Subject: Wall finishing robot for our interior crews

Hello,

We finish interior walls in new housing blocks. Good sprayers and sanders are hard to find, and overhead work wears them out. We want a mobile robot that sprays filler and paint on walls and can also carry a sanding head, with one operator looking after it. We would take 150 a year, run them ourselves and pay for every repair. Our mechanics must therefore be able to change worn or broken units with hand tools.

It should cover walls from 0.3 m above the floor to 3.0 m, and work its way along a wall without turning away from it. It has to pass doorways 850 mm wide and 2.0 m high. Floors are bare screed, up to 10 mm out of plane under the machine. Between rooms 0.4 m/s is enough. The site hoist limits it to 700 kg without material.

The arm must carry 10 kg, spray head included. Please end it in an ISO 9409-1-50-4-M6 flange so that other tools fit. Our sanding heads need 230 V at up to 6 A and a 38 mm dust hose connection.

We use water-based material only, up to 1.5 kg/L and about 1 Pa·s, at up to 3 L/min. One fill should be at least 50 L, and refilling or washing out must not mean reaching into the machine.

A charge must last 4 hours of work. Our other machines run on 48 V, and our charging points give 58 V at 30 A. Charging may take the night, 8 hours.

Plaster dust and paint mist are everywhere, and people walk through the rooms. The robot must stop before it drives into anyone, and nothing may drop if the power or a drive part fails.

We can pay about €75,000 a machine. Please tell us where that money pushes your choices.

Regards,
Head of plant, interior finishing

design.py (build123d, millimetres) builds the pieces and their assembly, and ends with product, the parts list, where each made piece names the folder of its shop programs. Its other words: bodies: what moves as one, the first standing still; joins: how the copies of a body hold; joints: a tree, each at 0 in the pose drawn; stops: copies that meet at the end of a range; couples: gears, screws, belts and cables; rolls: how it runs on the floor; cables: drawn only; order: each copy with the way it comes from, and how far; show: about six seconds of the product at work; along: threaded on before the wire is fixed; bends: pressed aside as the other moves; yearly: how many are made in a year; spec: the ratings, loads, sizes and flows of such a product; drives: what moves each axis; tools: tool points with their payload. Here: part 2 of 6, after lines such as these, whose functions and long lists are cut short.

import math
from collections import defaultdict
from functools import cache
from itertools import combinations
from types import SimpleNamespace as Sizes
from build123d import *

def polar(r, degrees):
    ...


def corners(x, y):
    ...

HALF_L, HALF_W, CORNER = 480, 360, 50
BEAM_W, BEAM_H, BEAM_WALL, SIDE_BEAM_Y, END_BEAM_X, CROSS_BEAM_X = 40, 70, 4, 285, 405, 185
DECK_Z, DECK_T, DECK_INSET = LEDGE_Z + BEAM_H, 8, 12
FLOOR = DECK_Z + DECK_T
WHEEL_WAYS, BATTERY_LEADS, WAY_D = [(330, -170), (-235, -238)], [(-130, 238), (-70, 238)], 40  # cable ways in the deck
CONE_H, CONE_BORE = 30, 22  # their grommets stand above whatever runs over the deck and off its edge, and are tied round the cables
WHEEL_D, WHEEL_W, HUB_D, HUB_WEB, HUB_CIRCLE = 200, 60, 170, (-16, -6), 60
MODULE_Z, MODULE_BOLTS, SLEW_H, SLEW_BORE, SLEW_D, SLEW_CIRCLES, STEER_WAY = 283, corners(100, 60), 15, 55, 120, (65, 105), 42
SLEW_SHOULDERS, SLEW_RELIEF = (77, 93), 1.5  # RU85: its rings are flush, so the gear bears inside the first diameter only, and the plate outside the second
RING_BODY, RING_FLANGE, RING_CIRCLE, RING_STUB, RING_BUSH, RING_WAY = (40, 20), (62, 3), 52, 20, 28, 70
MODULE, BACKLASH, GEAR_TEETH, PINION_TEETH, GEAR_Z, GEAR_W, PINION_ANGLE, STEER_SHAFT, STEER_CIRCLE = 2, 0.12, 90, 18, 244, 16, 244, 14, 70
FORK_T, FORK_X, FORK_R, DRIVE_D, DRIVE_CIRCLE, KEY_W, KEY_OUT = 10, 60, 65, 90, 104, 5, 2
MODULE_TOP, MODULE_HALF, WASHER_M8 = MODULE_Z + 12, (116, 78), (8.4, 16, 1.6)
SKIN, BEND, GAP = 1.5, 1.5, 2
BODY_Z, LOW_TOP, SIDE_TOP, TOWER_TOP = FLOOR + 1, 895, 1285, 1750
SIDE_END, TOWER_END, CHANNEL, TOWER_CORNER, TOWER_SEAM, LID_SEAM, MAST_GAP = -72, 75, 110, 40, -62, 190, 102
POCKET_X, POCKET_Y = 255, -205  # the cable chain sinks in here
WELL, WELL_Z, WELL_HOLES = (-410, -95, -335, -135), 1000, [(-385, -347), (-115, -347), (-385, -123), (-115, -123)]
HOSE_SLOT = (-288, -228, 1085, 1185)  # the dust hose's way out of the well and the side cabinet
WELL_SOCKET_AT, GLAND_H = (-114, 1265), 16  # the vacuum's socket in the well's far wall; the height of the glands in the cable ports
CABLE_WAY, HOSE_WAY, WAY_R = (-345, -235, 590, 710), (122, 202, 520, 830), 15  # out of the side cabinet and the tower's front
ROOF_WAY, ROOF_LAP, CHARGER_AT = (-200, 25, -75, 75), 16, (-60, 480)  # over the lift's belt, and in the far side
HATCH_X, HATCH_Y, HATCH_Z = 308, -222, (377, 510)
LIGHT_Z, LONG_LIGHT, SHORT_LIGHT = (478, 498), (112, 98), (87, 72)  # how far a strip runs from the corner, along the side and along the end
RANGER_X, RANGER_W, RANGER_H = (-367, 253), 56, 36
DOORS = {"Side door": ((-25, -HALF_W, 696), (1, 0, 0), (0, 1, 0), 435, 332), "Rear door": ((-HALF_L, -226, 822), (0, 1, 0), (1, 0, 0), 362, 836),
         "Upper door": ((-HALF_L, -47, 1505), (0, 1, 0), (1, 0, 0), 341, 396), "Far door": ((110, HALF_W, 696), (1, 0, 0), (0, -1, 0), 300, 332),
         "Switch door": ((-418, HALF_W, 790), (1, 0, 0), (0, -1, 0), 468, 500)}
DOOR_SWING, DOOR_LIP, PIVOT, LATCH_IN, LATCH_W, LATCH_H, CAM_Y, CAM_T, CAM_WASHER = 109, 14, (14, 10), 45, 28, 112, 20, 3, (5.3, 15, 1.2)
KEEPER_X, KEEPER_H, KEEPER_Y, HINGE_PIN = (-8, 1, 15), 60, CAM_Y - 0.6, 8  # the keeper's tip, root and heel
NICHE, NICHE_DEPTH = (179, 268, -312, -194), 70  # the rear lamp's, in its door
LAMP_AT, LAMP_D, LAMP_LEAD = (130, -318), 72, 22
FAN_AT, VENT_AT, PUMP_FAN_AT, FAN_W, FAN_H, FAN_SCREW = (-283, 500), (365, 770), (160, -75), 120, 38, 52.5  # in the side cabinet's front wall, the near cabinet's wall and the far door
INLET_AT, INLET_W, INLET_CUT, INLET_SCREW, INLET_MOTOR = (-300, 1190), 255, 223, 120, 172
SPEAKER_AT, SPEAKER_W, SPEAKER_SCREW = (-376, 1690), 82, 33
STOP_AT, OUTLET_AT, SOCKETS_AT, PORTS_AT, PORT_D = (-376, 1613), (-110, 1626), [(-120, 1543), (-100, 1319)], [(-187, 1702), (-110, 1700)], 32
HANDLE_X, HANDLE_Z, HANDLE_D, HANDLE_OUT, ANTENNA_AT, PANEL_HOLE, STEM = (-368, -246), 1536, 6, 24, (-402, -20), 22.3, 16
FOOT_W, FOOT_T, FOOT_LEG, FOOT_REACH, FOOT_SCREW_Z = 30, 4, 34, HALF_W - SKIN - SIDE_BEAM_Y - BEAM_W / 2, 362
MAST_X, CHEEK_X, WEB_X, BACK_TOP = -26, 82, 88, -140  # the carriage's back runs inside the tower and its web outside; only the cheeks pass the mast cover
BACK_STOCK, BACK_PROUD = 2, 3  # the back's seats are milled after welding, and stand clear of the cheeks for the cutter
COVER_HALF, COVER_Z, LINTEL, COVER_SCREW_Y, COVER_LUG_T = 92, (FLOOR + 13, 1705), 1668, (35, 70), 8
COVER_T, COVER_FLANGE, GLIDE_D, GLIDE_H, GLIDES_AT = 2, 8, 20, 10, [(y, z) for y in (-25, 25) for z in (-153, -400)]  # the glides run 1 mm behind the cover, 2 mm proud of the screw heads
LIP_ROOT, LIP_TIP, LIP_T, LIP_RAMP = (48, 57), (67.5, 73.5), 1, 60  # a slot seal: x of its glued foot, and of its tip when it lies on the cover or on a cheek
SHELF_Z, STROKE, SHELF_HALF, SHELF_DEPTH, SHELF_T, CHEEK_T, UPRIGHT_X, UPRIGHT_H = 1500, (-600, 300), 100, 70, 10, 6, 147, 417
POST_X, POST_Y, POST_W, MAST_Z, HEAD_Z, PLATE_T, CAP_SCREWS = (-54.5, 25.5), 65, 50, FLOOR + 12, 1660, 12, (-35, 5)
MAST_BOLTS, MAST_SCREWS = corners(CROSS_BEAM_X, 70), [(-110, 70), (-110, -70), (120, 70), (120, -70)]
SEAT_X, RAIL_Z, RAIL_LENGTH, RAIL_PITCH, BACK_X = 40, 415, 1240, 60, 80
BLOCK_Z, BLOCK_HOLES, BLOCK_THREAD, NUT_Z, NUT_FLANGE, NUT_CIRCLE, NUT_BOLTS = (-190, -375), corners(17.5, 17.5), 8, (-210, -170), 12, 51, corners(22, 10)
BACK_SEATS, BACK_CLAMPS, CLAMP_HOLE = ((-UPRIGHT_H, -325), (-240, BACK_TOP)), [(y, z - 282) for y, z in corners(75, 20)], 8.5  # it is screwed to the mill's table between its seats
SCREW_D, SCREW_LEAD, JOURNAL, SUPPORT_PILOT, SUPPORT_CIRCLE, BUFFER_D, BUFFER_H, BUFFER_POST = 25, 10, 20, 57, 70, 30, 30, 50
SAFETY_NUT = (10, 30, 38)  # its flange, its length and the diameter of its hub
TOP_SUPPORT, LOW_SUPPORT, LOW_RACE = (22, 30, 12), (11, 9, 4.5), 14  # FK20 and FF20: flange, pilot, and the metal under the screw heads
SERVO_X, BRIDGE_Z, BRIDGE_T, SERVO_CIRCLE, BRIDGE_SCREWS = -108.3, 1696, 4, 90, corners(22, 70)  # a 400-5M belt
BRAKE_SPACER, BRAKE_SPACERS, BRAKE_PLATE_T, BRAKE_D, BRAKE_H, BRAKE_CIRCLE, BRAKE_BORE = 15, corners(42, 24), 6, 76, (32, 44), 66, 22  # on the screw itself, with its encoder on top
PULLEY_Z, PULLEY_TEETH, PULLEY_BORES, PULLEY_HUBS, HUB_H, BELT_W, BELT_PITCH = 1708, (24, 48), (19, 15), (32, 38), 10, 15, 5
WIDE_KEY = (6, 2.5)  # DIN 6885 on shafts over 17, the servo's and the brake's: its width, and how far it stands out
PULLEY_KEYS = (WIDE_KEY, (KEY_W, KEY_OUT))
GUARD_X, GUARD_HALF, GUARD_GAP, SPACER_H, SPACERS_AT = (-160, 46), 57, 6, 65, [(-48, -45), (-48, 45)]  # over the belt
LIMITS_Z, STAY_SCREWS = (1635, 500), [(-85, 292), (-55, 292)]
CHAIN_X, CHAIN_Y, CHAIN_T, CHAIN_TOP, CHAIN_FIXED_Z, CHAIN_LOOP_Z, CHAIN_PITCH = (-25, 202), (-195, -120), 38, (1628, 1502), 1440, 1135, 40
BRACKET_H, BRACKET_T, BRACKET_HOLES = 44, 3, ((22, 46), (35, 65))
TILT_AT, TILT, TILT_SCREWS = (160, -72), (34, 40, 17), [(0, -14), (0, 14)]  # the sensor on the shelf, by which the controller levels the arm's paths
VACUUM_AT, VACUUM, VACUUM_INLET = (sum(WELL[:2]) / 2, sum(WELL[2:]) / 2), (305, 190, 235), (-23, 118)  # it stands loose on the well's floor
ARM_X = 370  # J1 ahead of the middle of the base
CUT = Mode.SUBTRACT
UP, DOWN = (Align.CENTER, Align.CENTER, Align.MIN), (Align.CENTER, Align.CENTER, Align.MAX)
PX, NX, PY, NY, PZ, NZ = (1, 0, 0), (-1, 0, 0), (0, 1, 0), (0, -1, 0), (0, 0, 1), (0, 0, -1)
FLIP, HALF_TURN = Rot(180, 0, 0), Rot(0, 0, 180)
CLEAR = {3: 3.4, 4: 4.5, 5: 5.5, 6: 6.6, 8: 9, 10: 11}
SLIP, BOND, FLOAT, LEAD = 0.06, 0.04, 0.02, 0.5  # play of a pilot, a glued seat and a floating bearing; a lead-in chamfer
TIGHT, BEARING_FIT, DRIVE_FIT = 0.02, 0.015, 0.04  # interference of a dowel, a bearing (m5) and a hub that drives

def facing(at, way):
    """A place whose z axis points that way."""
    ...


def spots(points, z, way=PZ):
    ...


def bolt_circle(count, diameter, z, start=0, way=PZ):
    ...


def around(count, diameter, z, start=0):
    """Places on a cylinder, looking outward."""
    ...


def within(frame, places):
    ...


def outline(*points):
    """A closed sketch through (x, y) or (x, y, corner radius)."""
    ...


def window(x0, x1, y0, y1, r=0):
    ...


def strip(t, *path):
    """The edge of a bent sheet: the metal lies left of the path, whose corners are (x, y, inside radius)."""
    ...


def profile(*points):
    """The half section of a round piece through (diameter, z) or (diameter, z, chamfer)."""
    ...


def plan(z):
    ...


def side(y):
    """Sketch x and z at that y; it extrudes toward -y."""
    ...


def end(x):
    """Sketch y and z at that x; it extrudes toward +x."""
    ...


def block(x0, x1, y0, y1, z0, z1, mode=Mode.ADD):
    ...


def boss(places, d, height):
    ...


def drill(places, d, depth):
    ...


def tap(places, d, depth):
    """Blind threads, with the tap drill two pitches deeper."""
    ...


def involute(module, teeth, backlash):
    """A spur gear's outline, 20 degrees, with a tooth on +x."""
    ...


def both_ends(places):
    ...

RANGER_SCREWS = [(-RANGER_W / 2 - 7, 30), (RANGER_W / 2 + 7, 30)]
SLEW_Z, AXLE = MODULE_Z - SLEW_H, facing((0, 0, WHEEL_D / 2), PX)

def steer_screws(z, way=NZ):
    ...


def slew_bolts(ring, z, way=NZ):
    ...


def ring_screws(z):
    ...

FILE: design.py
def ring_rotor(play=0):
    d, low, collar = RING_STUB + play, GEAR_Z - FORK_T, MODULE_Z - play / 2
    return profile((0, low), (d, low, 1), (d, collar), (d + 6, collar), (d + 6, MODULE_TOP + play / 2), (0, MODULE_TOP + play / 2))


def make_slip_ring():
    (d, high), (flange, t) = RING_BODY, RING_FLANGE
    with BuildPart() as part:
        revolve(profile((0, GEAR_Z + 6), (d, GEAR_Z + 6, 1), (d, MODULE_TOP), (flange, MODULE_TOP), (flange, MODULE_TOP + t), (d, MODULE_TOP + t), (d, MODULE_TOP + high, 2), (0, MODULE_TOP + high)), Axis.Z)
        revolve(ring_rotor(0.1), Axis.Z, mode=CUT)
        drill(ring_screws(MODULE_TOP + t), CLEAR[4], t)
    return part.part


def make_slip_ring_rotor():
    with BuildPart() as part:
        revolve(ring_rotor(), Axis.Z)
    return part.part


def gear_blank():
    tip, seat, pilot = MODULE * (GEAR_TEETH + 2), SLEW_SHOULDERS[0], SLEW_BORE - SLIP
    return [(STEER_WAY, GEAR_Z), (tip, GEAR_Z), (tip, GEAR_Z + GEAR_W), (seat, GEAR_Z + GEAR_W), (seat, SLEW_Z), (pilot, SLEW_Z), (pilot, SLEW_Z + 4, LEAD), (STEER_WAY, SLEW_Z + 4)]


def make_steering_gear():
    with BuildPart() as part:
        extrude(plan(GEAR_Z) * involute(MODULE, GEAR_TEETH, BACKLASH), GEAR_W + 20)
        revolve(profile(*gear_blank()), Axis.Z, mode=Mode.INTERSECT)
        drill(slew_bolts(0, GEAR_Z), CLEAR[5], SLEW_Z - GEAR_Z)
    return part.part


PINION_Z, PINION_HUB = (GEAR_Z - 1, GEAR_Z + GEAR_W + 2, MODULE_Z - 3), 30
PINION_SCREW, PINION_KEYWAY = facing((-PINION_HUB / 2, 0, sum(PINION_Z[1:]) / 2), NX), STEER_SHAFT / 2 + KEY_OUT + 0.3


def pinion_blank():
    tip, (z0, z1, z2) = MODULE * (PINION_TEETH + 2), PINION_Z
    return [(STEER_SHAFT, z0, LEAD), (tip, z0), (tip, z1), (PINION_HUB, z1), (PINION_HUB, z2, LEAD), (STEER_SHAFT, z2, LEAD)]


def make_pinion():
    with BuildPart() as part:
        extrude(plan(PINION_Z[0]) * involute(MODULE, PINION_TEETH, BACKLASH), PINION_Z[1] - PINION_Z[0])
        boss([Pos(0, 0, PINION_Z[1])], PINION_HUB, PINION_Z[2] - PINION_Z[1])
        drill([Pos(0, 0, PINION_Z[2])], STEER_SHAFT, 40)
        block(0, PINION_KEYWAY, -KEY_W / 2, KEY_W / 2, PINION_Z[0], PINION_Z[2], CUT)
        drill([PINION_SCREW], 6, 10)
    return part.part


def make_steering_servo():
    with BuildPart() as part:
        extrude(plan(MODULE_TOP) * window(-31, 31, -31, 31, 3), 68)
        extrude(side(-31) * window(-30, 30, MODULE_TOP + 5, MODULE_TOP + 65, 7), 105)
        extrude(side(-136) * window(-27, 27, MODULE_TOP + 8, MODULE_TOP + 62, 10), 25)
        boss([Pos(0, 0, MODULE_TOP - 3)], 50, 3)
        drill([Pos(0, 0, MODULE_TOP - 3) * FLIP], STEER_SHAFT + 0.1, 30)
        drill(steer_screws(MODULE_TOP), 5, 10)
    return part.part


def make_steering_shaft():
    with BuildPart() as part:
        boss([Pos(0, 0, GEAR_Z + 3)], STEER_SHAFT - FLOAT, MODULE_TOP + 23 - GEAR_Z)
        block(0, STEER_SHAFT / 2 + KEY_OUT, FLOAT - KEY_W / 2, KEY_W / 2 - FLOAT, GEAR_Z + 6, GEAR_Z + 31)  # key
    return part.part


def drive_bolts(x):
    return within(AXLE, bolt_circle(6, DRIVE_CIRCLE, x))


def make_fork():
    with BuildPart() as part:
        extrude(side(FORK_R) * strip(FORK_T, (FORK_X, WHEEL_D / 2 - FORK_R - 1), (FORK_X, GEAR_Z, 1.5 * FORK_T), (-50, GEAR_Z)), 2 * FORK_R)
        with BuildSketch(end(-60)):
            add(window(-FORK_R, FORK_R, WHEEL_D / 2, GEAR_Z))
            with Locations((0, WHEEL_D / 2)):
                Circle(FORK_R)
        extrude(amount=130, mode=Mode.INTERSECT)
        drill([AXLE * Pos(0, 0, FORK_X)], DRIVE_D + 0.4, FORK_T)
        drill([Pos(0, 0, GEAR_Z)], RING_BUSH, FORK_T)
        drill(drive_bolts(FORK_X), 6, FORK_T)
        drill(slew_bolts(0, GEAR_Z, PZ), CLEAR[5], FORK_T)
    return part.part


def make_hub_drive():
    with BuildPart() as part:
        revolve(profile((0, 25), (40.1, 25), (40.1, 6.3), (DRIVE_D, 6.3, 1), (DRIVE_D, FORK_X), (120, FORK_X), (120, FORK_X + 8), (DRIVE_D, FORK_X + 8), (DRIVE_D, 108, 4), (0, 108)), Axis.Z)
        drill(bolt_circle(6, DRIVE_CIRCLE, FORK_X + 8), CLEAR[6], 8)
    return part.part


def hub_bolts(z):
    return bolt_circle(6, HUB_CIRCLE, z, 0, NZ)


def make_hub_flange():
    with BuildPart() as part:
        revolve(profile((0, HUB_WEB[1] - 4), (30 - SLIP, HUB_WEB[1] - 4, LEAD), (30 - SLIP, HUB_WEB[1]), (80, HUB_WEB[1]), (80, 6), (40, 6), (40, 24.9), (0, 24.9)), Axis.Z)
        drill(hub_bolts(HUB_WEB[1]), 6, 12)
    return part.part


def make_wheel_hub():
    half, rim = WHEEL_W / 2, HUB_D - BOND
    with BuildPart() as part:
        revolve(profile((30, HUB_WEB[0]), (HUB_D - 20, HUB_WEB[0]), (HUB_D - 20, -half, 1), (rim, -half, 1), (rim, half, 1), (HUB_D - 20, half, 1), (HUB_D - 20, HUB_WEB[1]), (30, HUB_WEB[1], LEAD)), Axis.Z)
        drill(hub_bolts(HUB_WEB[0]), CLEAR[6], 10)
    return part.part


def make_tyre():
    with BuildPart() as part:
        revolve(profile((HUB_D, -WHEEL_W / 2), (WHEEL_D, -WHEEL_W / 2, 4), (WHEEL_D, WHEEL_W / 2, 4), (HUB_D, WHEEL_W / 2)), Axis.Z)
    return part.part


# ==== Cabinets
def door_frame(door):
    at, along, inward, *_ = DOORS[door]
    return Plane(at, x_dir=along, z_dir=Vector(along).cross(Vector(inward))).location


def door_opening(door):
    width, height = DOORS[door][3:]
    extrude(door_frame(door) * (side(4) * window(0, width, -height / 2, height / 2, 1)), 5, mode=CUT)


def light_slot(light, turn):
    """The slot of a corner light, drawn at the front right corner and turned or mirrored by the signs in turn."""
    u, v = turn
    block(u * (HALF_L - light[0]), u * (HALF_L + 1), -v * (HALF_W - light[1]), -v * (HALF_W + 1), *LIGHT_Z, CUT)


def ranger_notch(x, y):
    block(x - RANGER_W / 2 - 0.5, x + RANGER_W / 2 + 0.5, y - 3, y + 3, FLOOR, FLOOR + RANGER_H + 2.5, CUT)


def hatch_notch(sign):
    block(sign * HATCH_X, sign * (HALF_L + 1), sign * HATCH_Y, -sign * (HALF_W + 1), FLOOR, HATCH_Z[1], CUT)


ROUND, CHARGER, INLET = CORNER - SKIN, *[facing((x, HALF_W, z), PY) for x, z in (CHARGER_AT, INLET_AT)]


def inlet_screws(z):
    return spots(corners(INLET_SCREW, INLET_SCREW), z)


def make_rear_shell():
    with BuildPart() as part:
        extrude(plan(BODY_Z) * strip(SKIN, (TOWER_END, HALF_W), (-HALF_L, HALF_W, ROUND), (-HALF_L, -HALF_W, ROUND), (SIDE_END, -HALF_W, BEND), (SIDE_END, -CHANNEL)), TOWER_TOP - BODY_Z)
        block(-HALF_L - 1, 0, -HALF_W - 1, TOWER_SEAM, SIDE_TOP, TOWER_TOP, CUT)
        door_opening("Rear door")
        door_opening("Upper door")
        door_opening("Switch door")
        hatch_notch(-1)
        light_slot(LONG_LIGHT, (-1, 1))
        ranger_notch(RANGER_X[0], -HALF_W)
        ranger_notch(-RANGER_X[1], HALF_W)
        extrude(end(SIDE_END - 3) * window(*CABLE_WAY, WAY_R), 5, mode=CUT)
        air_outlet(FAN)
        drill([CHARGER], PANEL_HOLE, SKIN)
        extrude(INLET * window(-INLET_CUT / 2, INLET_CUT / 2, -INLET_CUT / 2, INLET_CUT / 2, 2), -SKIN, mode=CUT)
        drill(within(INLET, inlet_screws(0)), 3.2, SKIN)
        extrude(end(SIDE_END - 3) * window(*HOSE_SLOT, WAY_R), 5, mode=CUT)
    return part.part


def on_tower(points):
    return [facing((x, -CHANNEL, z), NY) for x, z in points]


def speaker_screws(z):
    return within(on_tower([SPEAKER_AT])[0], spots(corners(SPEAKER_SCREW, SPEAKER_SCREW), z))


# the chain's brackets: x runs along the wall, y out of it
CHAIN_BRACKETS = [Plane((CHAIN_X[0] + CHAIN_T / 2, -CHANNEL, CHAIN_TOP[0] - BRACKET_H / 2), x_dir=PX, z_dir=NZ).location,
                  Plane((CHAIN_X[1] - CHAIN_T / 2, -SHELF_HALF, CHAIN_TOP[1] - 4 - BRACKET_H / 2), x_dir=NX, z_dir=PZ).location]


def wall_screws(k, y):
    return within(CHAIN_BRACKETS[k], [facing((x, y, 0), PY) for x in BRACKET_HOLES[0]])


def chain_screws(k, x):
    return within(CHAIN_BRACKETS[k], [facing((x, y, 0), PX) for y in BRACKET_HOLES[1]])


def make_tower_side():
    with BuildPart() as part:
        extrude(plan(BODY_Z) * strip(SKIN, (-HALF_L, TOWER_SEAM), (-HALF_L, -CHANNEL, TOWER_CORNER - SKIN), (TOWER_END, -CHANNEL, BEND), (TOWER_END, -MAST_GAP)), TOWER_TOP - BODY_Z)
        block(-HALF_L - 1, SIDE_END - SKIN, -CHANNEL - 1, 0, FLOOR, SIDE_TOP, CUT)
        drill(on_tower([SPEAKER_AT]), 66, SKIN)
        drill(speaker_screws(0), 3.2, SKIN)
        drill(on_tower([STOP_AT, OUTLET_AT, *SOCKETS_AT]), PANEL_HOLE, SKIN)
        drill(on_tower(PORTS_AT), PORT_D + 0.3, SKIN)
        drill(on_tower([(x, HANDLE_Z) for x in HANDLE_X]), HANDLE_D + 0.2, SKIN)
        drill(wall_screws(0, 0), CLEAR[6], SKIN)
    return part.part


def cover_screws(x, top):
    return [facing((x, y, COVER_Z[1] - 15 if top else COVER_Z[0] + 14), PX) for y in (-COVER_SCREW_Y[top], COVER_SCREW_Y[top])]


def make_tower_front():
    y = HALF_W - SKIN
    with BuildPart() as part:
        extrude(end(TOWER_END - SKIN) * outline((MAST_GAP, BODY_Z), (y, BODY_Z), (y, TOWER_TOP), (-MAST_GAP, TOWER_TOP), (-MAST_GAP, LINTEL), (MAST_GAP, LINTEL, 5)), SKIN)
        extrude(end(TOWER_END - SKIN) * window(*HOSE_WAY, WAY_R), SKIN, mode=CUT)
        drill(cover_screws(TOWER_END, top=True), 3.2, SKIN)
    return part.part


def make_mast_cover():
    """A channel that shuts the tower's front over the rails and the screw; its flanges end under the lintel"""
    face, edge, tab = TOWER_END + COVER_T, TOWER_END - COVER_FLANGE, COVER_HALF - 3 * COVER_T
    with BuildPart() as part:
        extrude(plan(COVER_Z[0]) * strip(COVER_T, (edge, -COVER_HALF), (face, -COVER_HALF, BEND), (face, COVER_HALF, BEND), (edge, COVER_HALF)), LINTEL - 1 - COVER_Z[0])
        extrude(end(TOWER_END) * window(-tab, tab, *COVER_Z, 5), COVER_T)
        drill(cover_screws(face, top=True) + cover_screws(face, top=False), CLEAR[4], COVER_T)
    return part.part


def make_slot_seal(way):
    """Its lip shuts the slot beside the mast cover, and is pressed aside where the cheek passes"""
    (x0, x1), wall, low, high = LIP_ROOT, CHANNEL - SKIN, SHELF_Z - UPRIGHT_H, SHELF_Z + BACK_TOP
    shut, aside = zip(LIP_TIP, (COVER_HALF, SHELF_HALF))
    with BuildPart() as part:
        loft([plan(z) * outline(*[(u, way * v) for u, v in [(x0, wall - LIP_T), (x1, wall - LIP_T), (x, y), (x, y + LIP_T), (x1, wall), (x0, wall)][::way]])
              for z, (x, y) in ((COVER_Z[0], shut), (low - LIP_RAMP, shut), (low, aside), (high, aside), (high + LIP_RAMP, shut), (LINTEL, shut))], ruled=True)
    return part.part


def make_seal_carrier():
    """It carries the far slot's seal, as the tower's side does the near one"""
    with BuildPart() as part:
        extrude(side(CHANNEL) * window(LIP_ROOT[0] - 2, TOWER_END - SKIN, BODY_Z, LINTEL), SKIN)
    return part.part


def make_cover_lug():
    with BuildPart() as part:
        block(TOWER_END - COVER_LUG_T, TOWER_END, -12, 12, MAST_Z, MAST_Z + 28)
        drill([Pos(0, COVER_SCREW_Y[0]) * cover_screws(TOWER_END, top=False)[0]], 4, COVER_LUG_T)
    return part.part


def grown(way, more):
    return way[0] - more, way[1] + more, way[2] - more, way[3] + more


def roof_screws(z):
    x0, x1, y0, y1 = grown(ROOF_WAY, ROOF_LAP / 2)
    return spots([(x, y) for x in (x0, x1) for y in (y0, y1)], z)


def make_roof():
    x0, x1, y0, y1 = SKIN - HALF_L, TOWER_END - SKIN, SKIN - CHANNEL, HALF_W - SKIN
    with BuildPart() as part:
        extrude(plan(TOWER_TOP - SKIN) * outline((x0, y0, TOWER_CORNER - SKIN), (x1, y0, 2), (x1, y1), (x0, y1, ROUND)), SKIN)
        drill([Pos(*ANTENNA_AT, TOWER_TOP)], PANEL_HOLE, SKIN)
        extrude(plan(TOWER_TOP - SKIN) * window(*ROOF_WAY, WAY_R), SKIN, mode=CUT)
        drill(roof_screws(TOWER_TOP), 3.2, SKIN)
    return part.part


def make_roof_cover():
    with BuildPart() as part:
        extrude(plan(TOWER_TOP) * window(*grown(ROOF_WAY, ROOF_LAP), 8), SKIN)
        drill(roof_screws(TOWER_TOP + SKIN), CLEAR[4], SKIN)
    return part.part


def make_edge_trim(way):
    """Round a window in a sheet that lies under z = 0"""
    with BuildPart() as part:
        for z, high, lip in ((0, 2, 6), (-SKIN, SKIN, 0), (-SKIN - 2, 2, 1)):
            extrude(plan(z) * window(*grown(way, lip), WAY_R + lip), high)
        extrude(plan(-SKIN - 2) * window(*grown(way, -3), WAY_R - 3), SKIN + 4, mode=CUT)
    return part.part


def make_well_rim():
    x0, x1, y0 = SKIN - HALF_L, SIDE_END - SKIN, SKIN - HALF_W
    with BuildPart() as part:
        extrude(plan(SIDE_TOP - SKIN) * outline((x0, y0, ROUND), (x1, y0, 2), (x1, 8 - CHANNEL), (x0 + 50, 8 - CHANNEL), (x0 + 10, TOWER_SEAM), (x0, TOWER_SEAM)), SKIN)
        extrude(plan(SIDE_TOP - SKIN) * window(*WELL, 2), SKIN, mode=CUT)
        drill(spots(WELL_HOLES, SIDE_TOP), 3.2, SKIN)
    return part.part


WELL_MIDDLE, WELL_SOCKET = Pos(*VACUUM_AT), facing((WELL_SOCKET_AT[0], WELL[3], WELL_SOCKET_AT[1]), NY)


def make_well_wall(rear=False):
    """Two sides of the well: the hose leaves through the front pair, and the rear pair carries the vacuum's socket."""
    x, y = (WELL[1] - WELL[0]) / 2 + SKIN, (WELL[3] - WELL[2]) / 2 + SKIN
    with BuildPart() as part:
        extrude(plan(WELL_Z) * strip(SKIN, (SKIN - x, -y), (x, -y, BEND), (x, y - SKIN)), SIDE_TOP - SKIN - WELL_Z)
        if rear:
            drill([(WELL_MIDDLE * HALF_TURN).inverse() * WELL_SOCKET], PANEL_HOLE, SKIN)
        else:
            extrude(Pos(0, -WELL_MIDDLE.position.Y) * (end(x - 3) * window(*HOSE_SLOT, WAY_R)), 5, mode=CUT)
    return part.part


def make_well_floor():
    with BuildPart() as part:
        extrude(plan(WELL_Z) * window(*WELL, 2), SKIN)
    return part.part


NEAR_START, FAR_START = SIDE_END + 1, TOWER_END + 1


def make_near_shell():
    with BuildPart() as part:
        extrude(plan(BODY_Z) * strip(SKIN, (NEAR_START, -HALF_W), (HALF_L, -HALF_W, ROUND), (HALF_L, -CHANNEL)), LOW_TOP - BODY_Z)
        door_opening("Side door")
        hatch_notch(1)
        ranger_notch(RANGER_X[1], -HALF_W)
    return part.part


FAN, VENT, PUMP_FAN = facing((SIDE_END - SKIN, *FAN_AT), NX), facing((VENT_AT[0], -CHANNEL - SKIN, VENT_AT[1]), NY), facing((PUMP_FAN_AT[0], SKIN, PUMP_FAN_AT[1]), PY)


def fan_screws(z):
    return spots(corners(FAN_SCREW, FAN_SCREW), z, NZ)


def make_fan():
    half = FAN_W / 2
    with BuildPart() as part:
        extrude(window(-half, half, -half, half, 6), FAN_H)
        drill([FLIP], FAN_W - 6, FAN_H - 4)
        with BuildSketch(plan(FAN_H - 4)):
            with PolarLocations(39, 8):
                SlotOverall(34, 14)
        extrude(amount=4, mode=CUT)
        boss([Pos(0, 0, 2)], 42, FAN_H - 6)  # hub; the blades are left out
        drill(fan_screws(0), 4, 10)
    return part.part


def air_slots(place):
    with BuildSketch(mode=Mode.PRIVATE) as slots:
        with GridLocations(1, 11, 1, 9):
            SlotOverall(90, 7)
    extrude(place * slots.sketch, -SKIN, mode=CUT)


def air_outlet(fan):
    """Slots and screw holes in the sheet before a fan"""
    air_slots(fan)
    drill(within(fan, fan_screws(-SKIN)), CLEAR[4], SKIN)


def make_filter_fan():
    half, inside = INLET_W / 2, INLET_CUT / 2 - 0.5
    with BuildPart() as part:
        extrude(window(-half, half, -half, half, 6), 6)
        extrude(window(-inside, inside, -inside, inside, 4), -28)  # holds the mat
        boss([Pos(0, 0, -28) * FLIP], INLET_MOTOR, 62)
        with Locations((0, 0, 6)):
            with GridLocations(1, 18, 1, 12):
                Box(2 * inside - 10, 10, 8, mode=CUT)  # louvres
        drill(inlet_screws(6), 4.6, 6)
    return part.part


def make_near_wall():
    with BuildPart() as part:
        extrude(plan(BODY_Z) * strip(SKIN, (HALF_L - SKIN, -CHANNEL), (POCKET_X, -CHANNEL, BEND), (POCKET_X, POCKET_Y, BEND), (NEAR_START, POCKET_Y)), LOW_TOP - BODY_Z)
        air_slots(VENT)
    return part.part


def make_near_lid():
    x, y = HALF_L - SKIN, SKIN - HALF_W
    with BuildPart() as part:
        extrude(plan(LOW_TOP - SKIN) * outline((NEAR_START, y), (x, y, ROUND), (x, -CHANNEL - SKIN), (POCKET_X + SKIN, -CHANNEL - SKIN, 2), (POCKET_X + SKIN, POCKET_Y - SKIN, BEND + SKIN), (NEAR_START, POCKET_Y - SKIN)), SKIN)
        drill([Pos(*LAMP_AT, LOW_TOP)], CLEAR[6], SKIN)
        drill([Pos(LAMP_AT[0], LAMP_AT[1] + LAMP_LEAD, LOW_TOP)], 7, SKIN)  # the lamp's lead
    return part.part


def make_far_shell():
    with BuildPart() as part:
        extrude(plan(BODY_Z) * strip(SKIN, (HALF_L, CHANNEL), (HALF_L, HALF_W, ROUND), (FAR_START, HALF_W)), LOW_TOP - BODY_Z)
        door_opening("Far door")
        light_slot(LONG_LIGHT, (1, -1))
        ranger_notch(-RANGER_X[0], HALF_W)
    return part.part


def make_far_wall():
    with BuildPart() as part:
        extrude(side(CHANNEL + SKIN) * window(FAR_START, HALF_L - SKIN, BODY_Z, LOW_TOP), SKIN)
    return part.part


def make_far_lid():
    with BuildPart() as part:
        extrude(plan(LOW_TOP - SKIN) * outline((LID_SEAM, CHANNEL + SKIN), (HALF_L - SKIN, CHANNEL + SKIN), (HALF_L - SKIN, HALF_W - SKIN, ROUND), (LID_SEAM, HALF_W - SKIN)), SKIN)
    return part.part


def make_far_lid_strip():
    with BuildPart() as part:
        extrude(plan(LOW_TOP - SKIN) * window(FAR_START, LID_SEAM - 1, CHANNEL + SKIN, HALF_W - SKIN), SKIN)
    return part.part


def make_hatch():
    with BuildPart() as part:
        extrude(plan(HATCH_Z[0]) * strip(SKIN, (HATCH_X + 1, -HALF_W), (HALF_L, -HALF_W, ROUND), (HALF_L, HATCH_Y - 1)), HATCH_Z[1] - 1 - HATCH_Z[0])
        light_slot(SHORT_LIGHT, (1, 1))
    return part.part


def corner_strip(light, inset, t, more):
    """A band round the front right corner, so far under the skin and so much longer than the light."""
    return strip(t, (HALF_L - light[0] - more, inset - HALF_W), (HALF_L - inset, inset - HALF_W, CORNER - inset - t), (HALF_L - inset, light[1] + more - HALF_W))


def make_diffuser(light):
    with BuildPart() as part:
        extrude(plan(LIGHT_Z[0] - 6) * corner_strip(light, SKIN, 3, 6), LIGHT_Z[1] - LIGHT_Z[0] + 12)
    return part.part


def make_led_strip(light):
    with BuildPart() as part:
        extrude(plan(LIGHT_Z[0] + 5) * corner_strip(light, SKIN + 3, 3, 0), 10)
    return part.part


FOOT_SCREW = facing((0, FOOT_REACH - FOOT_T, FOOT_SCREW_Z - FLOOR), NY)


def make_foot():
    half, tip = FOOT_W / 2, FOOT_SCREW_Z - FLOOR - 9
    with BuildPart() as part:
        extrude(end(-half) * strip(FOOT_T, (0, FOOT_LEG), (0, 0, FOOT_T), (FOOT_REACH - FOOT_T, 0, FOOT_T), (FOOT_REACH - FOOT_T, tip)), FOOT_W)
        extrude(side(FOOT_REACH) * outline((-half, FOOT_LEG), (-half, tip + 8), (6 - half, tip), (half - 6, tip), (half, tip + 8), (half, FOOT_LEG)), FOOT_REACH, mode=Mode.INTERSECT)  # lead-in
        drill([FOOT_SCREW], CLEAR[6], FOOT_T)
    return part.part


def pan(x0, x1, z0, z1, y, depth, cut=0):
    """A sheet at y with four flanges toward that depth; cut shortens the upper and lower ones at x0."""
    edge, way = BEND + SKIN + 0.5, math.copysign(1, depth - y)
    across, upright = [(x0, depth), (x0, y, BEND), (x1, y, BEND), (x1, depth)], [(depth, z1), (y, z1, BEND), (y, z0, BEND), (depth, z0)]
    extrude(plan(z0 + edge) * strip(SKIN, *across[::int(way)]), z1 - z0 - 2 * edge)
    extrude(end(x0 + edge + cut) * strip(SKIN, *upright[::int(way)]), x1 - x0 - 2 * edge - cut)

def make_door(door):
    width, height = DOORS[door][3:]
    with BuildPart() as part:
        pan(GAP, width - GAP, GAP - height / 2, height / 2 - GAP, 0, DOOR_LIP, 22)
        extrude(side(SKIN) * Pos(width - LATCH_IN, 0) * window(-11.2, 11.2, -50.2, 50.2, 8), SKIN, mode=CUT)
        if door == "Rear door":
            extrude(side(SKIN) * window(*NICHE, 1), SKIN, mode=CUT)
        if door == "Far door":
            air_outlet(PUMP_FAN)
    return part.part


NICHE_LAMP = Plane(((NICHE[0] + NICHE[1]) / 2, NICHE_DEPTH / 2 - 4, NICHE[3]), x_dir=NX, z_dir=NZ).location


def make_niche():
    with BuildPart() as part:
        pan(NICHE[0] - SKIN, NICHE[1] + SKIN, NICHE[2] - SKIN, NICHE[3] + SKIN, NICHE_DEPTH, SKIN)
        drill([NICHE_LAMP], CLEAR[6], SKIN)
        drill([NICHE_LAMP * Pos(0, LAMP_LEAD)], 7, SKIN)
    return part.part


def make_hinge_lug():
    """Weld-on pivot hinge, the frame's half: z = 0 is the edge of the opening, on the pivot"""
    with BuildPart() as part:
        block(-22, 22, SKIN - PIVOT[1], -3, 0, 10)
        block(-10, 10, -3, 7, 0, 10)
        drill([FLIP], HINGE_PIN + 0.1, 9)
    return part.part


def make_hinge_leaf():
    with BuildPart() as part:
        block(-8, 8, SKIN - PIVOT[1], 6, -28, 0)
        boss([Location()], HINGE_PIN, 8)
    return part.part


def make_latch_body():
    with BuildPart() as part:
        with BuildSketch(side(0)):
            SlotOverall(LATCH_H, LATCH_W, rotation=90)
        extrude(amount=6)
        fillet(part.edges().group_by(Axis.Y)[0], 2)
        with BuildSketch(side(-4)):
            SlotOverall(LATCH_H - 14, LATCH_W - 12, rotation=90)
        extrude(amount=2, mode=CUT)
        extrude(side(CAM_Y - 0.1) * window(-11, 11, -50, 50, 8), CAM_Y - 0.1)
        extrude(plan(-20) * outline((-11.7, SKIN + 0.1), (11.7, SKIN + 0.1), (11, 6), (-11, 6)), 40)  # barbs
        drill([facing((0, -6, 0), NY)], 14, 30)
    return part.part


def make_latch_barrel():
    with BuildPart() as part:
        boss([facing((0, -5, 0), PY)], 13.9, CAM_Y + 5)
        block(-4, 4, CAM_Y, CAM_Y + CAM_T - 0.1, -4, 4)
        block(-0.8, 0.8, -5, -1, -4, 4, CUT)
        drill([facing((0, CAM_Y + CAM_T - 0.1, 0), PY)], 5, 10)
    return part.part


def make_latch_cam():
    with BuildPart() as part:
        extrude(window(-11, LATCH_IN + 2, -10, 10, 6), CAM_T)
        extrude(window(-4.1, 4.1, -4.1, 4.1), CAM_T, mode=CUT)
    return part.part


def make_keeper():
    """Door stop and catch, from the edge of the opening"""
    tip, root, heel = KEEPER_X
    with BuildPart() as part:
        extrude(plan(-KEEPER_H / 2) * outline((root, SKIN), (heel, SKIN), (heel, KEEPER_Y), (tip, KEEPER_Y), (tip, DOOR_LIP), (root, DOOR_LIP)), KEEPER_H)
    return part.part


def make_lamp():
    r, high = LAMP_D / 2, LAMP_D / 2 + 8
    with BuildPart() as part:
        revolve(plan(high) * outline((0, -22), (r, -22, 5), (r, 32, 26), (0, 32)), Axis((0, 0, high), PY))
        boss([Location()], 22, 12)
        drill([FLIP], 6, 11)
    return part.part


def make_lamp_lens():
    with BuildPart() as part:
        with BuildSketch(side(-22)):
            with Locations((0, LAMP_D / 2 + 2)):
                SlotOverall(54, 24)
        extrude(amount=5)
        fillet(part.edges().group_by(Axis.Y)[0], 3)
    return part.part


def make_ranger():
    half = RANGER_W / 2
    with BuildPart() as part:
        extrude(side(40) * window(-half, half, 2, RANGER_H + 2, 2), 40.5)
        block(-half - 13, half + 13, 20, 40, 0, 4)
        drill([facing((x, -0.5, RANGER_H / 2 + 2), NY) for x in (-14, 14)], 14, 1)
        drill(spots(RANGER_SCREWS, 4), CLEAR[4], 4)
    return part.part


def make_speaker():
    half = SPEAKER_W / 2
    with BuildPart() as part:
        extrude(window(-half, half, -half, half, 5), 6)
        revolve(profile((0, -30), (40, -30), (64, -8), (64, 6), (68, 6), (68, 9), (62, 9), (60, 6), *[(d + k, z) for d in range(54, 6, -8) for k, z in ((2, 6), (1, 8), (-2, 8), (-3, 6))], (0, 6)), Axis.Z)
        drill(spots(corners(SPEAKER_SCREW, SPEAKER_SCREW), 6), 4.6, 6)
    return part.part


def make_panel_part(*outside, thread=22, inside=STEM):
    """A button, socket, union or antenna that a nut holds in a panel at z = 0."""
    with BuildPart() as part:
        revolve(profile((0, -inside), (thread, -inside, LEAD), (thread, 0), *outside), Axis.Z)
    return part.part


def hexagon(flats, z, high):
    with BuildSketch(mode=Mode.PRIVATE) as sketch:
        RegularPolygon(flats / 2, 6, major_radius=False, rotation=30)
    extrude(plan(z) * sketch.sketch, high)


def make_paint_valve():
    with BuildPart() as part:
        add(make_panel_part((22, 22), (0, 22)))
        hexagon(32, 0, 12)
        extrude(plan(22) * window(-14, 14, -14, 14, 3), 38)
        boss([Pos(0, 0, 60)], 14, 8)
        extrude(plan(64) * (Rot(0, 0, 40) * window(-10, 105, -7, 7, 6)), 4)  # lever
    return part.part


def make_hexagon_socket():
    with BuildPart() as part:
        add(make_panel_part((30, 0), (30, 4), (25, 4), (25, 8), (0, 8)))
        hexagon(30, 8, 10)  # its cap
    return part.part


def make_cable_gland():
    with BuildPart() as part:
        add(make_panel_part((40, 0), (40, GLAND_H, 4), (0, GLAND_H), thread=PORT_D, inside=10))
        hexagon(42, 0, 6)
        drill([Pos(0, 0, GLAND_H)], PORT_D - 7, GLAND_H + 10)  # the rubber insert that grips the cables is left out
    return part.part


def make_vacuum_socket():
    with BuildPart() as part:
        add(make_panel_part((34, 0), (34, 3, 1), (0, 3)))
        drill([Pos(0, 0, 3)], 16, 12)
    return part.part


def make_grommet(hole, bore, wall=SKIN, lip=None):
    lip = lip or (hole - bore) / 2
    with BuildPart() as part:
        revolve(profile((bore, lip), (hole + 2 * lip, lip, 0.4 * lip), (hole + 2 * lip, 0), (hole, 0), (hole, -wall), (hole + 0.6 * lip, -wall), (hole - 1, -wall - 0.8 * lip), (bore, -wall - 0.8 * lip)), Axis.Z)
    return part.part


def make_deck_grommet():
    with BuildPart() as part:
        add(make_grommet(WAY_D, WAY_D - 8, DECK_T))
        revolve(profile((WAY_D - 8, 3), (WAY_D - 2, 3), (CONE_BORE + 3, CONE_H), (CONE_BORE, CONE_H)), Axis.Z)
    return part.part


def make_handle():
    x0, x1 = HANDLE_X
    with BuildPart() as part:
        with BuildLine() as path:
            FilletPolyline((x0, 3), (x0, -HANDLE_OUT), (x1, -HANDLE_OUT), (x1, 3), radius=10)
        with BuildSketch(Plane((x0, 3, 0), z_dir=NY)):
            Circle(HANDLE_D / 2)
        sweep(path=path.line)
    return part.part


# ==== Lift
MAST, HEAD_TOP, BRAKE_Z = Pos(MAST_X, 0), HEAD_Z + PLATE_T, MAST_Z + BRAKE_SPACER + BRAKE_PLATE_T
CAP_BOLTS = [(x, y) for y in (-POST_Y, POST_Y) for x in CAP_SCREWS]
RAIL_HOLES = [20 + RAIL_PITCH * k for k in range(RAIL_LENGTH // RAIL_PITCH + 1)]
BUFFERS = [Pos(BACK_X + 3, 0, MAST_Z + BUFFER_POST), Pos(52, 0, HEAD_Z) * FLIP]


def support_bolts(z, way=PZ):
    return bolt_circle(4, SUPPORT_CIRCLE, z, 45, way)


def limit_screws(y):
    return [facing((x, y, z), PY) for z in LIMITS_Z for x in (-25, 0)]


def make_mast_foot():
    with BuildPart() as part:
        extrude(plan(FLOOR) * window(-CROSS_BEAM_X - 20, CROSS_BEAM_X + 20, -POST_Y - POST_W / 2, POST_Y + POST_W / 2, 12), PLATE_T)
        drill(spots(MAST_BOLTS + MAST_SCREWS, MAST_Z), CLEAR[8], PLATE_T)
        drill([MAST * Pos(0, 0, MAST_Z)], SUPPORT_PILOT + 0.4, PLATE_T)
        drill(within(MAST, support_bolts(MAST_Z) + spots(BRAKE_SPACERS, MAST_Z)), 6, PLATE_T)
    return part.part


def make_mast_post():
    (x0, x1), half = POST_X, POST_W / 2
    with BuildPart() as part:
        extrude(plan(MAST_Z) * window(x0, x1, -half, half, 6), HEAD_Z - PLATE_T - MAST_Z)
        extrude(plan(MAST_Z) * window(x0 + 4, x1 - 4, 4 - half, half - 4, 2), HEAD_Z, mode=CUT)
        drill(limit_screws(half), 4, 4)
    return part.part


def make_post_cap():
    with BuildPart() as part:
        extrude(plan(HEAD_Z - PLATE_T) * window(*POST_X, -POST_W / 2, POST_W / 2, 6), PLATE_T)
        drill(spots([(x, 0) for x in CAP_SCREWS], HEAD_Z), 8, PLATE_T)
    return part.part


def make_rail_seat():
    with BuildPart() as part:
        block(0, RAIL_LENGTH, -15, 15, POST_X[1] - SEAT_X, 0)
        drill(spots([(x, 0) for x in RAIL_HOLES], 0), 6, SEAT_X - POST_X[1])
    return part.part


def rail_section(play):
    return [(sign * (y + play), z) for sign in (1, -1) for y, z in [(11.5, 0), (11.5, 8), (8.5, 11), (8.5, 14), (11.5, 17), (11.5, 22 + play)][::sign]]


def make_rail():
    with BuildPart() as part:
        extrude(end(0) * outline(*rail_section(0)), RAIL_LENGTH)
        drill(spots([(x, 0) for x in RAIL_HOLES], 22), 7, 22)
        drill(spots([(x, 0) for x in RAIL_HOLES], 22), 11, 9)
    return part.part


def make_rail_block():
    top = BACK_X - SEAT_X
    with BuildPart() as part:
        block(-29, 29, -24, 24, 5.5, top)
        block(-42, 42, -23, 23, 5.5, top - 1)  # end caps and wipers
        extrude(end(-42) * outline(*rail_section(0.03)), 84, mode=CUT)
        drill(spots(BLOCK_HOLES, top), 6, BLOCK_THREAD)
    return part.part


def make_head_plate():
    y, (x0, _), (x1, y1) = POST_Y + POST_W / 2, *STAY_SCREWS
    with BuildPart() as part:
        extrude(plan(HEAD_Z) * outline((-168, -y, 10), (BACK_X - 10, -y, 5), (BACK_X - 10, y, 5), (x1 + 15, y + 30, 20), (x1 + 15, y1 + 12, 5), (x0 - 15, y1 + 12, 5), (x0 - 15, y + 30, 20), (-168, y, 10)), PLATE_T)
        extrude(plan(HEAD_Z) * window(SERVO_X - 45, SERVO_X + 45, -42, 42, 14), PLATE_T, mode=CUT)
        drill([Pos(0, 0, HEAD_TOP)], SUPPORT_PILOT + 0.4, PLATE_T)
        drill(spots(CAP_BOLTS, HEAD_TOP), CLEAR[8], PLATE_T)
        drill(support_bolts(HEAD_TOP) + BUFFERS[1:] + spots(STAY_SCREWS + SPACERS_AT, HEAD_TOP) + within(Pos(SERVO_X, 0), spots(BRIDGE_SCREWS, HEAD_TOP)), 6, PLATE_T)
    return part.part


def make_support(height, pilot, under_heads):
    """Flanged support of a ball screw, on z = 0."""
    with BuildPart() as part:
        extrude(window(-34, 34, -34, 34, 4), height)
        boss([FLIP], SUPPORT_PILOT, pilot)
        drill([Pos(0, 0, height)], 30.2, height + pilot)
        drill(support_bolts(height), CLEAR[6], height)
        drill(support_bolts(height), 11, height - under_heads)
    return part.part


PULLEY_TOP = PULLEY_Z + BELT_W + 2 + HUB_H


def keyed(k, z0):
    """The shaft's end that carries a pulley."""
    d, (width, out) = PULLEY_BORES[k], PULLEY_KEYS[k]
    boss([Pos(0, 0, z0)], d, PULLEY_TOP - z0)
    block(0, d / 2 + out, -width / 2, width / 2, PULLEY_Z, PULLEY_TOP)


def make_ball_screw():
    low, thread, high = MAST_Z + LOW_RACE / 2, BRAKE_Z + BRAKE_H[1] + 2, HEAD_TOP - TOP_SUPPORT[1]
    width, out = WIDE_KEY
    with BuildPart() as part:
        revolve(profile((0, low - LOW_RACE), (JOURNAL, low - LOW_RACE, LEAD), (JOURNAL, low), (BRAKE_BORE, low), (BRAKE_BORE, thread), (SCREW_D, thread), (SCREW_D, high),
                        (JOURNAL, high), (JOURNAL, PULLEY_Z - 2), (0, PULLEY_Z - 2)), Axis.Z)
        keyed(1, PULLEY_Z - 2)
        block(0, BRAKE_BORE / 2 + out, FLOAT - width / 2, width / 2 - FLOAT, BRAKE_Z + 4, BRAKE_Z + 29)  # the brake's key
    return part.part


def lift_brake_bolts(z):
    return bolt_circle(3, BRAKE_CIRCLE, z)


def make_brake_plate():
    with BuildPart() as part:
        extrude(plan(BRAKE_Z) * window(-52, 52, -BRAKE_D / 2, BRAKE_D / 2, 8), -BRAKE_PLATE_T)
        drill([Pos(0, 0, BRAKE_Z)], 44, BRAKE_PLATE_T)
        drill(spots(BRAKE_SPACERS, BRAKE_Z), CLEAR[6], BRAKE_PLATE_T)
        drill(lift_brake_bolts(BRAKE_Z), 4, BRAKE_PLATE_T)
    return part.part


def brake_disc(play):
    hub, rim, top, low = 40 + 2 * play, 56 + 2 * play, BRAKE_Z + 14 + play, BRAKE_Z + 8 - play
    return [(hub, top), (rim, top), (rim, low), (hub, low)]


def make_lift_brake():
    body, top = (BRAKE_Z + h for h in BRAKE_H)
    with BuildPart() as part:
        revolve(profile((40.2, BRAKE_Z), (BRAKE_D, BRAKE_Z), (BRAKE_D, body, 1), (54, body), (54, top, 1), (40.2, top), *brake_disc(0.1)), Axis.Z)
        drill(lift_brake_bolts(body), CLEAR[4], BRAKE_H[0])
    return part.part


def make_lift_brake_hub():
    bore, top, (width, out) = BRAKE_BORE + FLOAT, BRAKE_Z + BRAKE_H[1], WIDE_KEY
    with BuildPart() as part:
        revolve(profile((bore, BRAKE_Z), (40, BRAKE_Z), *brake_disc(0)[::-1], (40, top), (bore, top, LEAD)), Axis.Z)
        block(0, BRAKE_BORE / 2 + out + 0.3, -width / 2, width / 2, BRAKE_Z, top, CUT)
    return part.part


def nut_screws(z):
    return both_ends(spots([polar(NUT_CIRCLE / 2, angle) for angle in (-45, 0, 45)], z, NZ))


def make_ball_nut():
    """DIN 69051, form B."""
    z, low = NUT_Z[0], NUT_Z[0] - NUT_FLANGE
    with BuildPart() as part:
        revolve(profile((SCREW_D + 0.1, low), (62, low), (62, z), (39.95, z), (39.95, low + 50, 1), (SCREW_D + 0.1, low + 50)), Axis.Z)
        block(-40, 40, -24, 24, low, low + 50, Mode.INTERSECT)
        drill(nut_screws(low), CLEAR[6], NUT_FLANGE)
    return part.part


def make_safety_nut():
    """It lies under the ball nut's flange. Its thread runs free in the balls' groove, and is left out"""
    (flange, length, d), top = SAFETY_NUT, NUT_Z[0] - NUT_FLANGE
    with BuildPart() as part:
        revolve(profile((SCREW_D + 0.1, top - length), (d, top - length, 1), (d, top - flange), (62, top - flange), (62, top), (SCREW_D + 0.1, top)), Axis.Z)
        block(-40, 40, -24, 24, top - length, top, Mode.INTERSECT)
        drill(nut_screws(top - flange), CLEAR[6], flange)
    return part.part


def nut_bolts(x):
    return [facing((x, y, sum(NUT_Z) / 2 + z), PX) for y, z in NUT_BOLTS]


def make_nut_bracket():
    with BuildPart() as part:
        block(-36, BACK_X, -36, 36, *NUT_Z)
        drill([Pos(0, 0, NUT_Z[1])], 40, 40)
        tap(nut_screws(NUT_Z[0]), 6, 14)
        tap(nut_bolts(BACK_X), 8, 16)
    return part.part


def servo_bolts(z):
    return bolt_circle(4, SERVO_CIRCLE, z, 45)


def make_servo_bridge():
    with BuildPart() as part:
        extrude(end(-45) * strip(BRIDGE_T, (-88, HEAD_TOP), (-50, HEAD_TOP, 4), (-50, BRIDGE_Z, 4), (50, BRIDGE_Z, 4), (50, HEAD_TOP, 4), (88, HEAD_TOP)), 90)
        drill([Pos(0, 0, BRIDGE_Z + BRIDGE_T)], 70.4, BRIDGE_T)
        drill(servo_bolts(BRIDGE_Z + BRIDGE_T), CLEAR[6], BRIDGE_T)
        with BuildSketch(plan(HEAD_TOP)):
            with Locations(*BRIDGE_SCREWS):
                SlotOverall(14, CLEAR[6])  # to tension the belt
        extrude(amount=BRIDGE_T, mode=CUT)
    return part.part


def make_lift_servo():
    with BuildPart() as part:
        extrude(plan(BRIDGE_Z) * window(-40, 40, -40, 40, 5), -10)
        extrude(plan(BRIDGE_Z - 10) * outline(*[(u * x, v * y) for u, v in corners(1, 1) for x, y in [(40, 24), (24, 40)][::u * v]]), -135)
        extrude(plan(BRIDGE_Z - 145) * window(-36, 36, -36, 36, 14), -28)  # encoder
        boss([Pos(0, 0, BRIDGE_Z)], 70, 3)
        drill([Pos(0, 0, BRIDGE_Z + 3)], PULLEY_BORES[0] + 0.1, 40)
        drill(servo_bolts(BRIDGE_Z), 6, 10)
    return part.part


def make_lift_shaft():
    with BuildPart() as part:
        keyed(0, BRIDGE_Z - 36.9)
    return part.part


def pulley_d(k):
    return PULLEY_TEETH[k] * BELT_PITCH / math.pi


def pulley_screw(d):
    """In the hub, opposite the key."""
    return around(1, d, PULLEY_TOP - HUB_H / 2, 180)


def make_pulley(k):  # without its teeth, as is the belt
    bore, d, z0, z1 = PULLEY_BORES[k], pulley_d(k) - 1.2, PULLEY_Z - 0.5, PULLEY_Z + BELT_W + 0.5
    width, out = PULLEY_KEYS[k]
    with BuildPart() as part:
        revolve(profile((0, z0 - 1.5), (d + 7, z0 - 1.5), (d + 7, z0), (d, z0), (d, z1), (d + 7, z1), (d + 7, z1 + 1.5), (0, z1 + 1.5)), Axis.Z)
        boss([Pos(0, 0, PULLEY_TOP - HUB_H)], PULLEY_HUBS[k], HUB_H)
        drill([Pos(0, 0, PULLEY_TOP)], bore + FLOAT, PULLEY_TOP - z0 + 2)
        drill(pulley_screw(PULLEY_HUBS[k]), 6, PULLEY_HUBS[k] / 2)
        block(0, bore / 2 + out + 0.3, -width / 2, width / 2, z0 - 2, PULLEY_TOP, CUT)
    return part.part


def make_belt():
    with BuildPart() as part:
        for more, mode in ((1.2, Mode.ADD), (-0.6, CUT)):
            r, big = pulley_d(0) / 2 + more, pulley_d(1) / 2 + more
            lean = 90 + math.degrees(math.asin((big - r) / -SERVO_X))
            near, far = [[(x + polar(radius, a)[0], polar(radius, a)[1]) for a in angles] for x, radius, angles in ((SERVO_X, r, (lean, 180, -lean)), (0, big, (-lean, 0, lean)))]
            with BuildSketch(plan(PULLEY_Z)):
                with BuildLine():
                    ThreePointArc(*near)
                    Line(near[2], far[0])
                    ThreePointArc(*far)
                    Line(far[2], near[0])
                make_face()
            extrude(amount=BELT_W, mode=mode)
    return part.part


def make_belt_guard():
    """Its top lies at y = 0, and y points down."""
    with BuildPart() as part:
        pan(*GUARD_X, -GUARD_HALF, GUARD_HALF, 0, SPACER_H + SKIN - GUARD_GAP)
        drill([facing((x, 0, z), NY) for x, z in SPACERS_AT], CLEAR[6], SKIN)
    return part.part


def make_buffer_post():
    with BuildPart() as part:
        Cylinder(BUFFER_D / 2, BUFFER_POST, align=DOWN)
        tap([Location()], 6, 12)
    return part.part


def make_buffer():
    with BuildPart() as part:
        revolve(profile((0, -10), (6, -10), (6, 0), (BUFFER_D, 0), (BUFFER_D, BUFFER_H, 1), (0, BUFFER_H)), Axis.Z)
    return part.part


def make_limit_switch():
    with BuildPart() as part:
        block(-35, 66, 0, 14, -9, 9)
        drill([facing((x, 14, 0), PY) for x in (-25, 0)], CLEAR[4], 14)
    return part.part


def block_bolts(x):
    return [facing((x, y + u, z + v), PX) for y in (-POST_Y, POST_Y) for z in BLOCK_Z for u, v in BLOCK_HOLES]


def glide_places():
    return [facing((BACK_X + SHELF_T, y, z), PX) for y, z in GLIDES_AT]


def make_glide():
    with BuildPart() as part:
        revolve(profile((0, -8), (6, -8), (6, 0), (GLIDE_D, 0), (GLIDE_D, GLIDE_H, 2), (0, GLIDE_H)), Axis.Z)
    return part.part


def make_carriage_back(machined=True):
    half, face = SHELF_HALF - CHEEK_T, BACK_X + SHELF_T
    with BuildPart() as part:
        block(BACK_X - BACK_STOCK, face, -half, half, -UPRIGHT_H, BACK_TOP)
        drill([facing((face, y, z), PX) for y, z in BACK_CLAMPS], CLAMP_HOLE, SHELF_T + BACK_STOCK)
        if machined:
            for seat in BACK_SEATS:
                block(BACK_X - BACK_STOCK, BACK_X, -half, half, *seat, CUT)
            drill(block_bolts(face), CLEAR[6], SHELF_T)
            drill(nut_bolts(face), CLEAR[8], SHELF_T)
            drill(glide_places(), 6, SHELF_T)
    return part.part


def make_carriage_web():
    half = SHELF_HALF - CHEEK_T
    with BuildPart() as part:
        block(WEB_X, WEB_X + CHEEK_T, -half, half, BACK_TOP - 20, -SHELF_T)
    return part.part


def make_cheek():
    x = MAST_X + BACK_X + BACK_PROUD
    with BuildPart() as part:
        extrude(side(0) * outline((CHEEK_X, -SHELF_T), (CHEEK_X, BACK_TOP, 5), (x, BACK_TOP), (x, -UPRIGHT_H), (UPRIGHT_X, -UPRIGHT_H, 12), (UPRIGHT_X, -SHELF_DEPTH, 45), (ARM_X, -SHELF_DEPTH), (ARM_X, -SHELF_T)), CHEEK_T)
        drill(within(Pos(0, SHELF_HALF - CHEEK_T, -SHELF_Z), wall_screws(1, 0)), 6, CHEEK_T)
    return part.part


def make_shelf():
    with BuildPart() as part:
        with BuildSketch(plan(-SHELF_T)):
            add(window(CHEEK_X, ARM_X, -SHELF_HALF, SHELF_HALF))
            add(window(0, WEB_X, CHEEK_T - SHELF_HALF, SHELF_HALF - CHEEK_T, 2), mode=CUT)  # the mast cover goes in here
            with Locations((ARM_X, 0)):
                Circle(SHELF_HALF)
        extrude(amount=SHELF_T)
        drill(within(Pos(ARM_X, 0), foot_bolts(0)), 8, SHELF_T)
        drill(within(Pos(ARM_X, 0), foot_dowels(0)), 8 - TIGHT, SHELF_T)
        drill(within(Pos(*TILT_AT), spots(TILT_SCREWS, 0)), 4, SHELF_T)
    return part.part


def make_tilt_sensor():
    x, y, high = TILT[0] / 2, TILT[1] / 2, TILT[2]
    with BuildPart() as part:
        extrude(window(-x, x, -y, y, 2), high)
        boss([facing((x, 0, high / 2), PX)], 15, 26)  # M12 plug
        drill(spots(TILT_SCREWS, high), CLEAR[4], high)
        drill(spots(TILT_SCREWS, high), 8, 5)
    return part.part


def make_shelf_nose():
    with BuildPart() as part:
        revolve(Plane.YZ * window(CHEEK_T - SHELF_HALF, -SHELF_HALF, -SHELF_DEPTH, -SHELF_T), Axis.Z, 180)
    return part.part


def make_chain_bracket():
    with BuildPart() as part:
        extrude(plan(-BRACKET_H / 2) * strip(BRACKET_T, (0, 88), (0, 0, BRACKET_T), (58, 0)), BRACKET_H)
        drill([facing((x, BRACKET_T, 0), PY) for x in BRACKET_HOLES[0]] + [facing((BRACKET_T, y, 0), PX) for y in BRACKET_HOLES[1]], CLEAR[6], BRACKET_T)
    return part.part
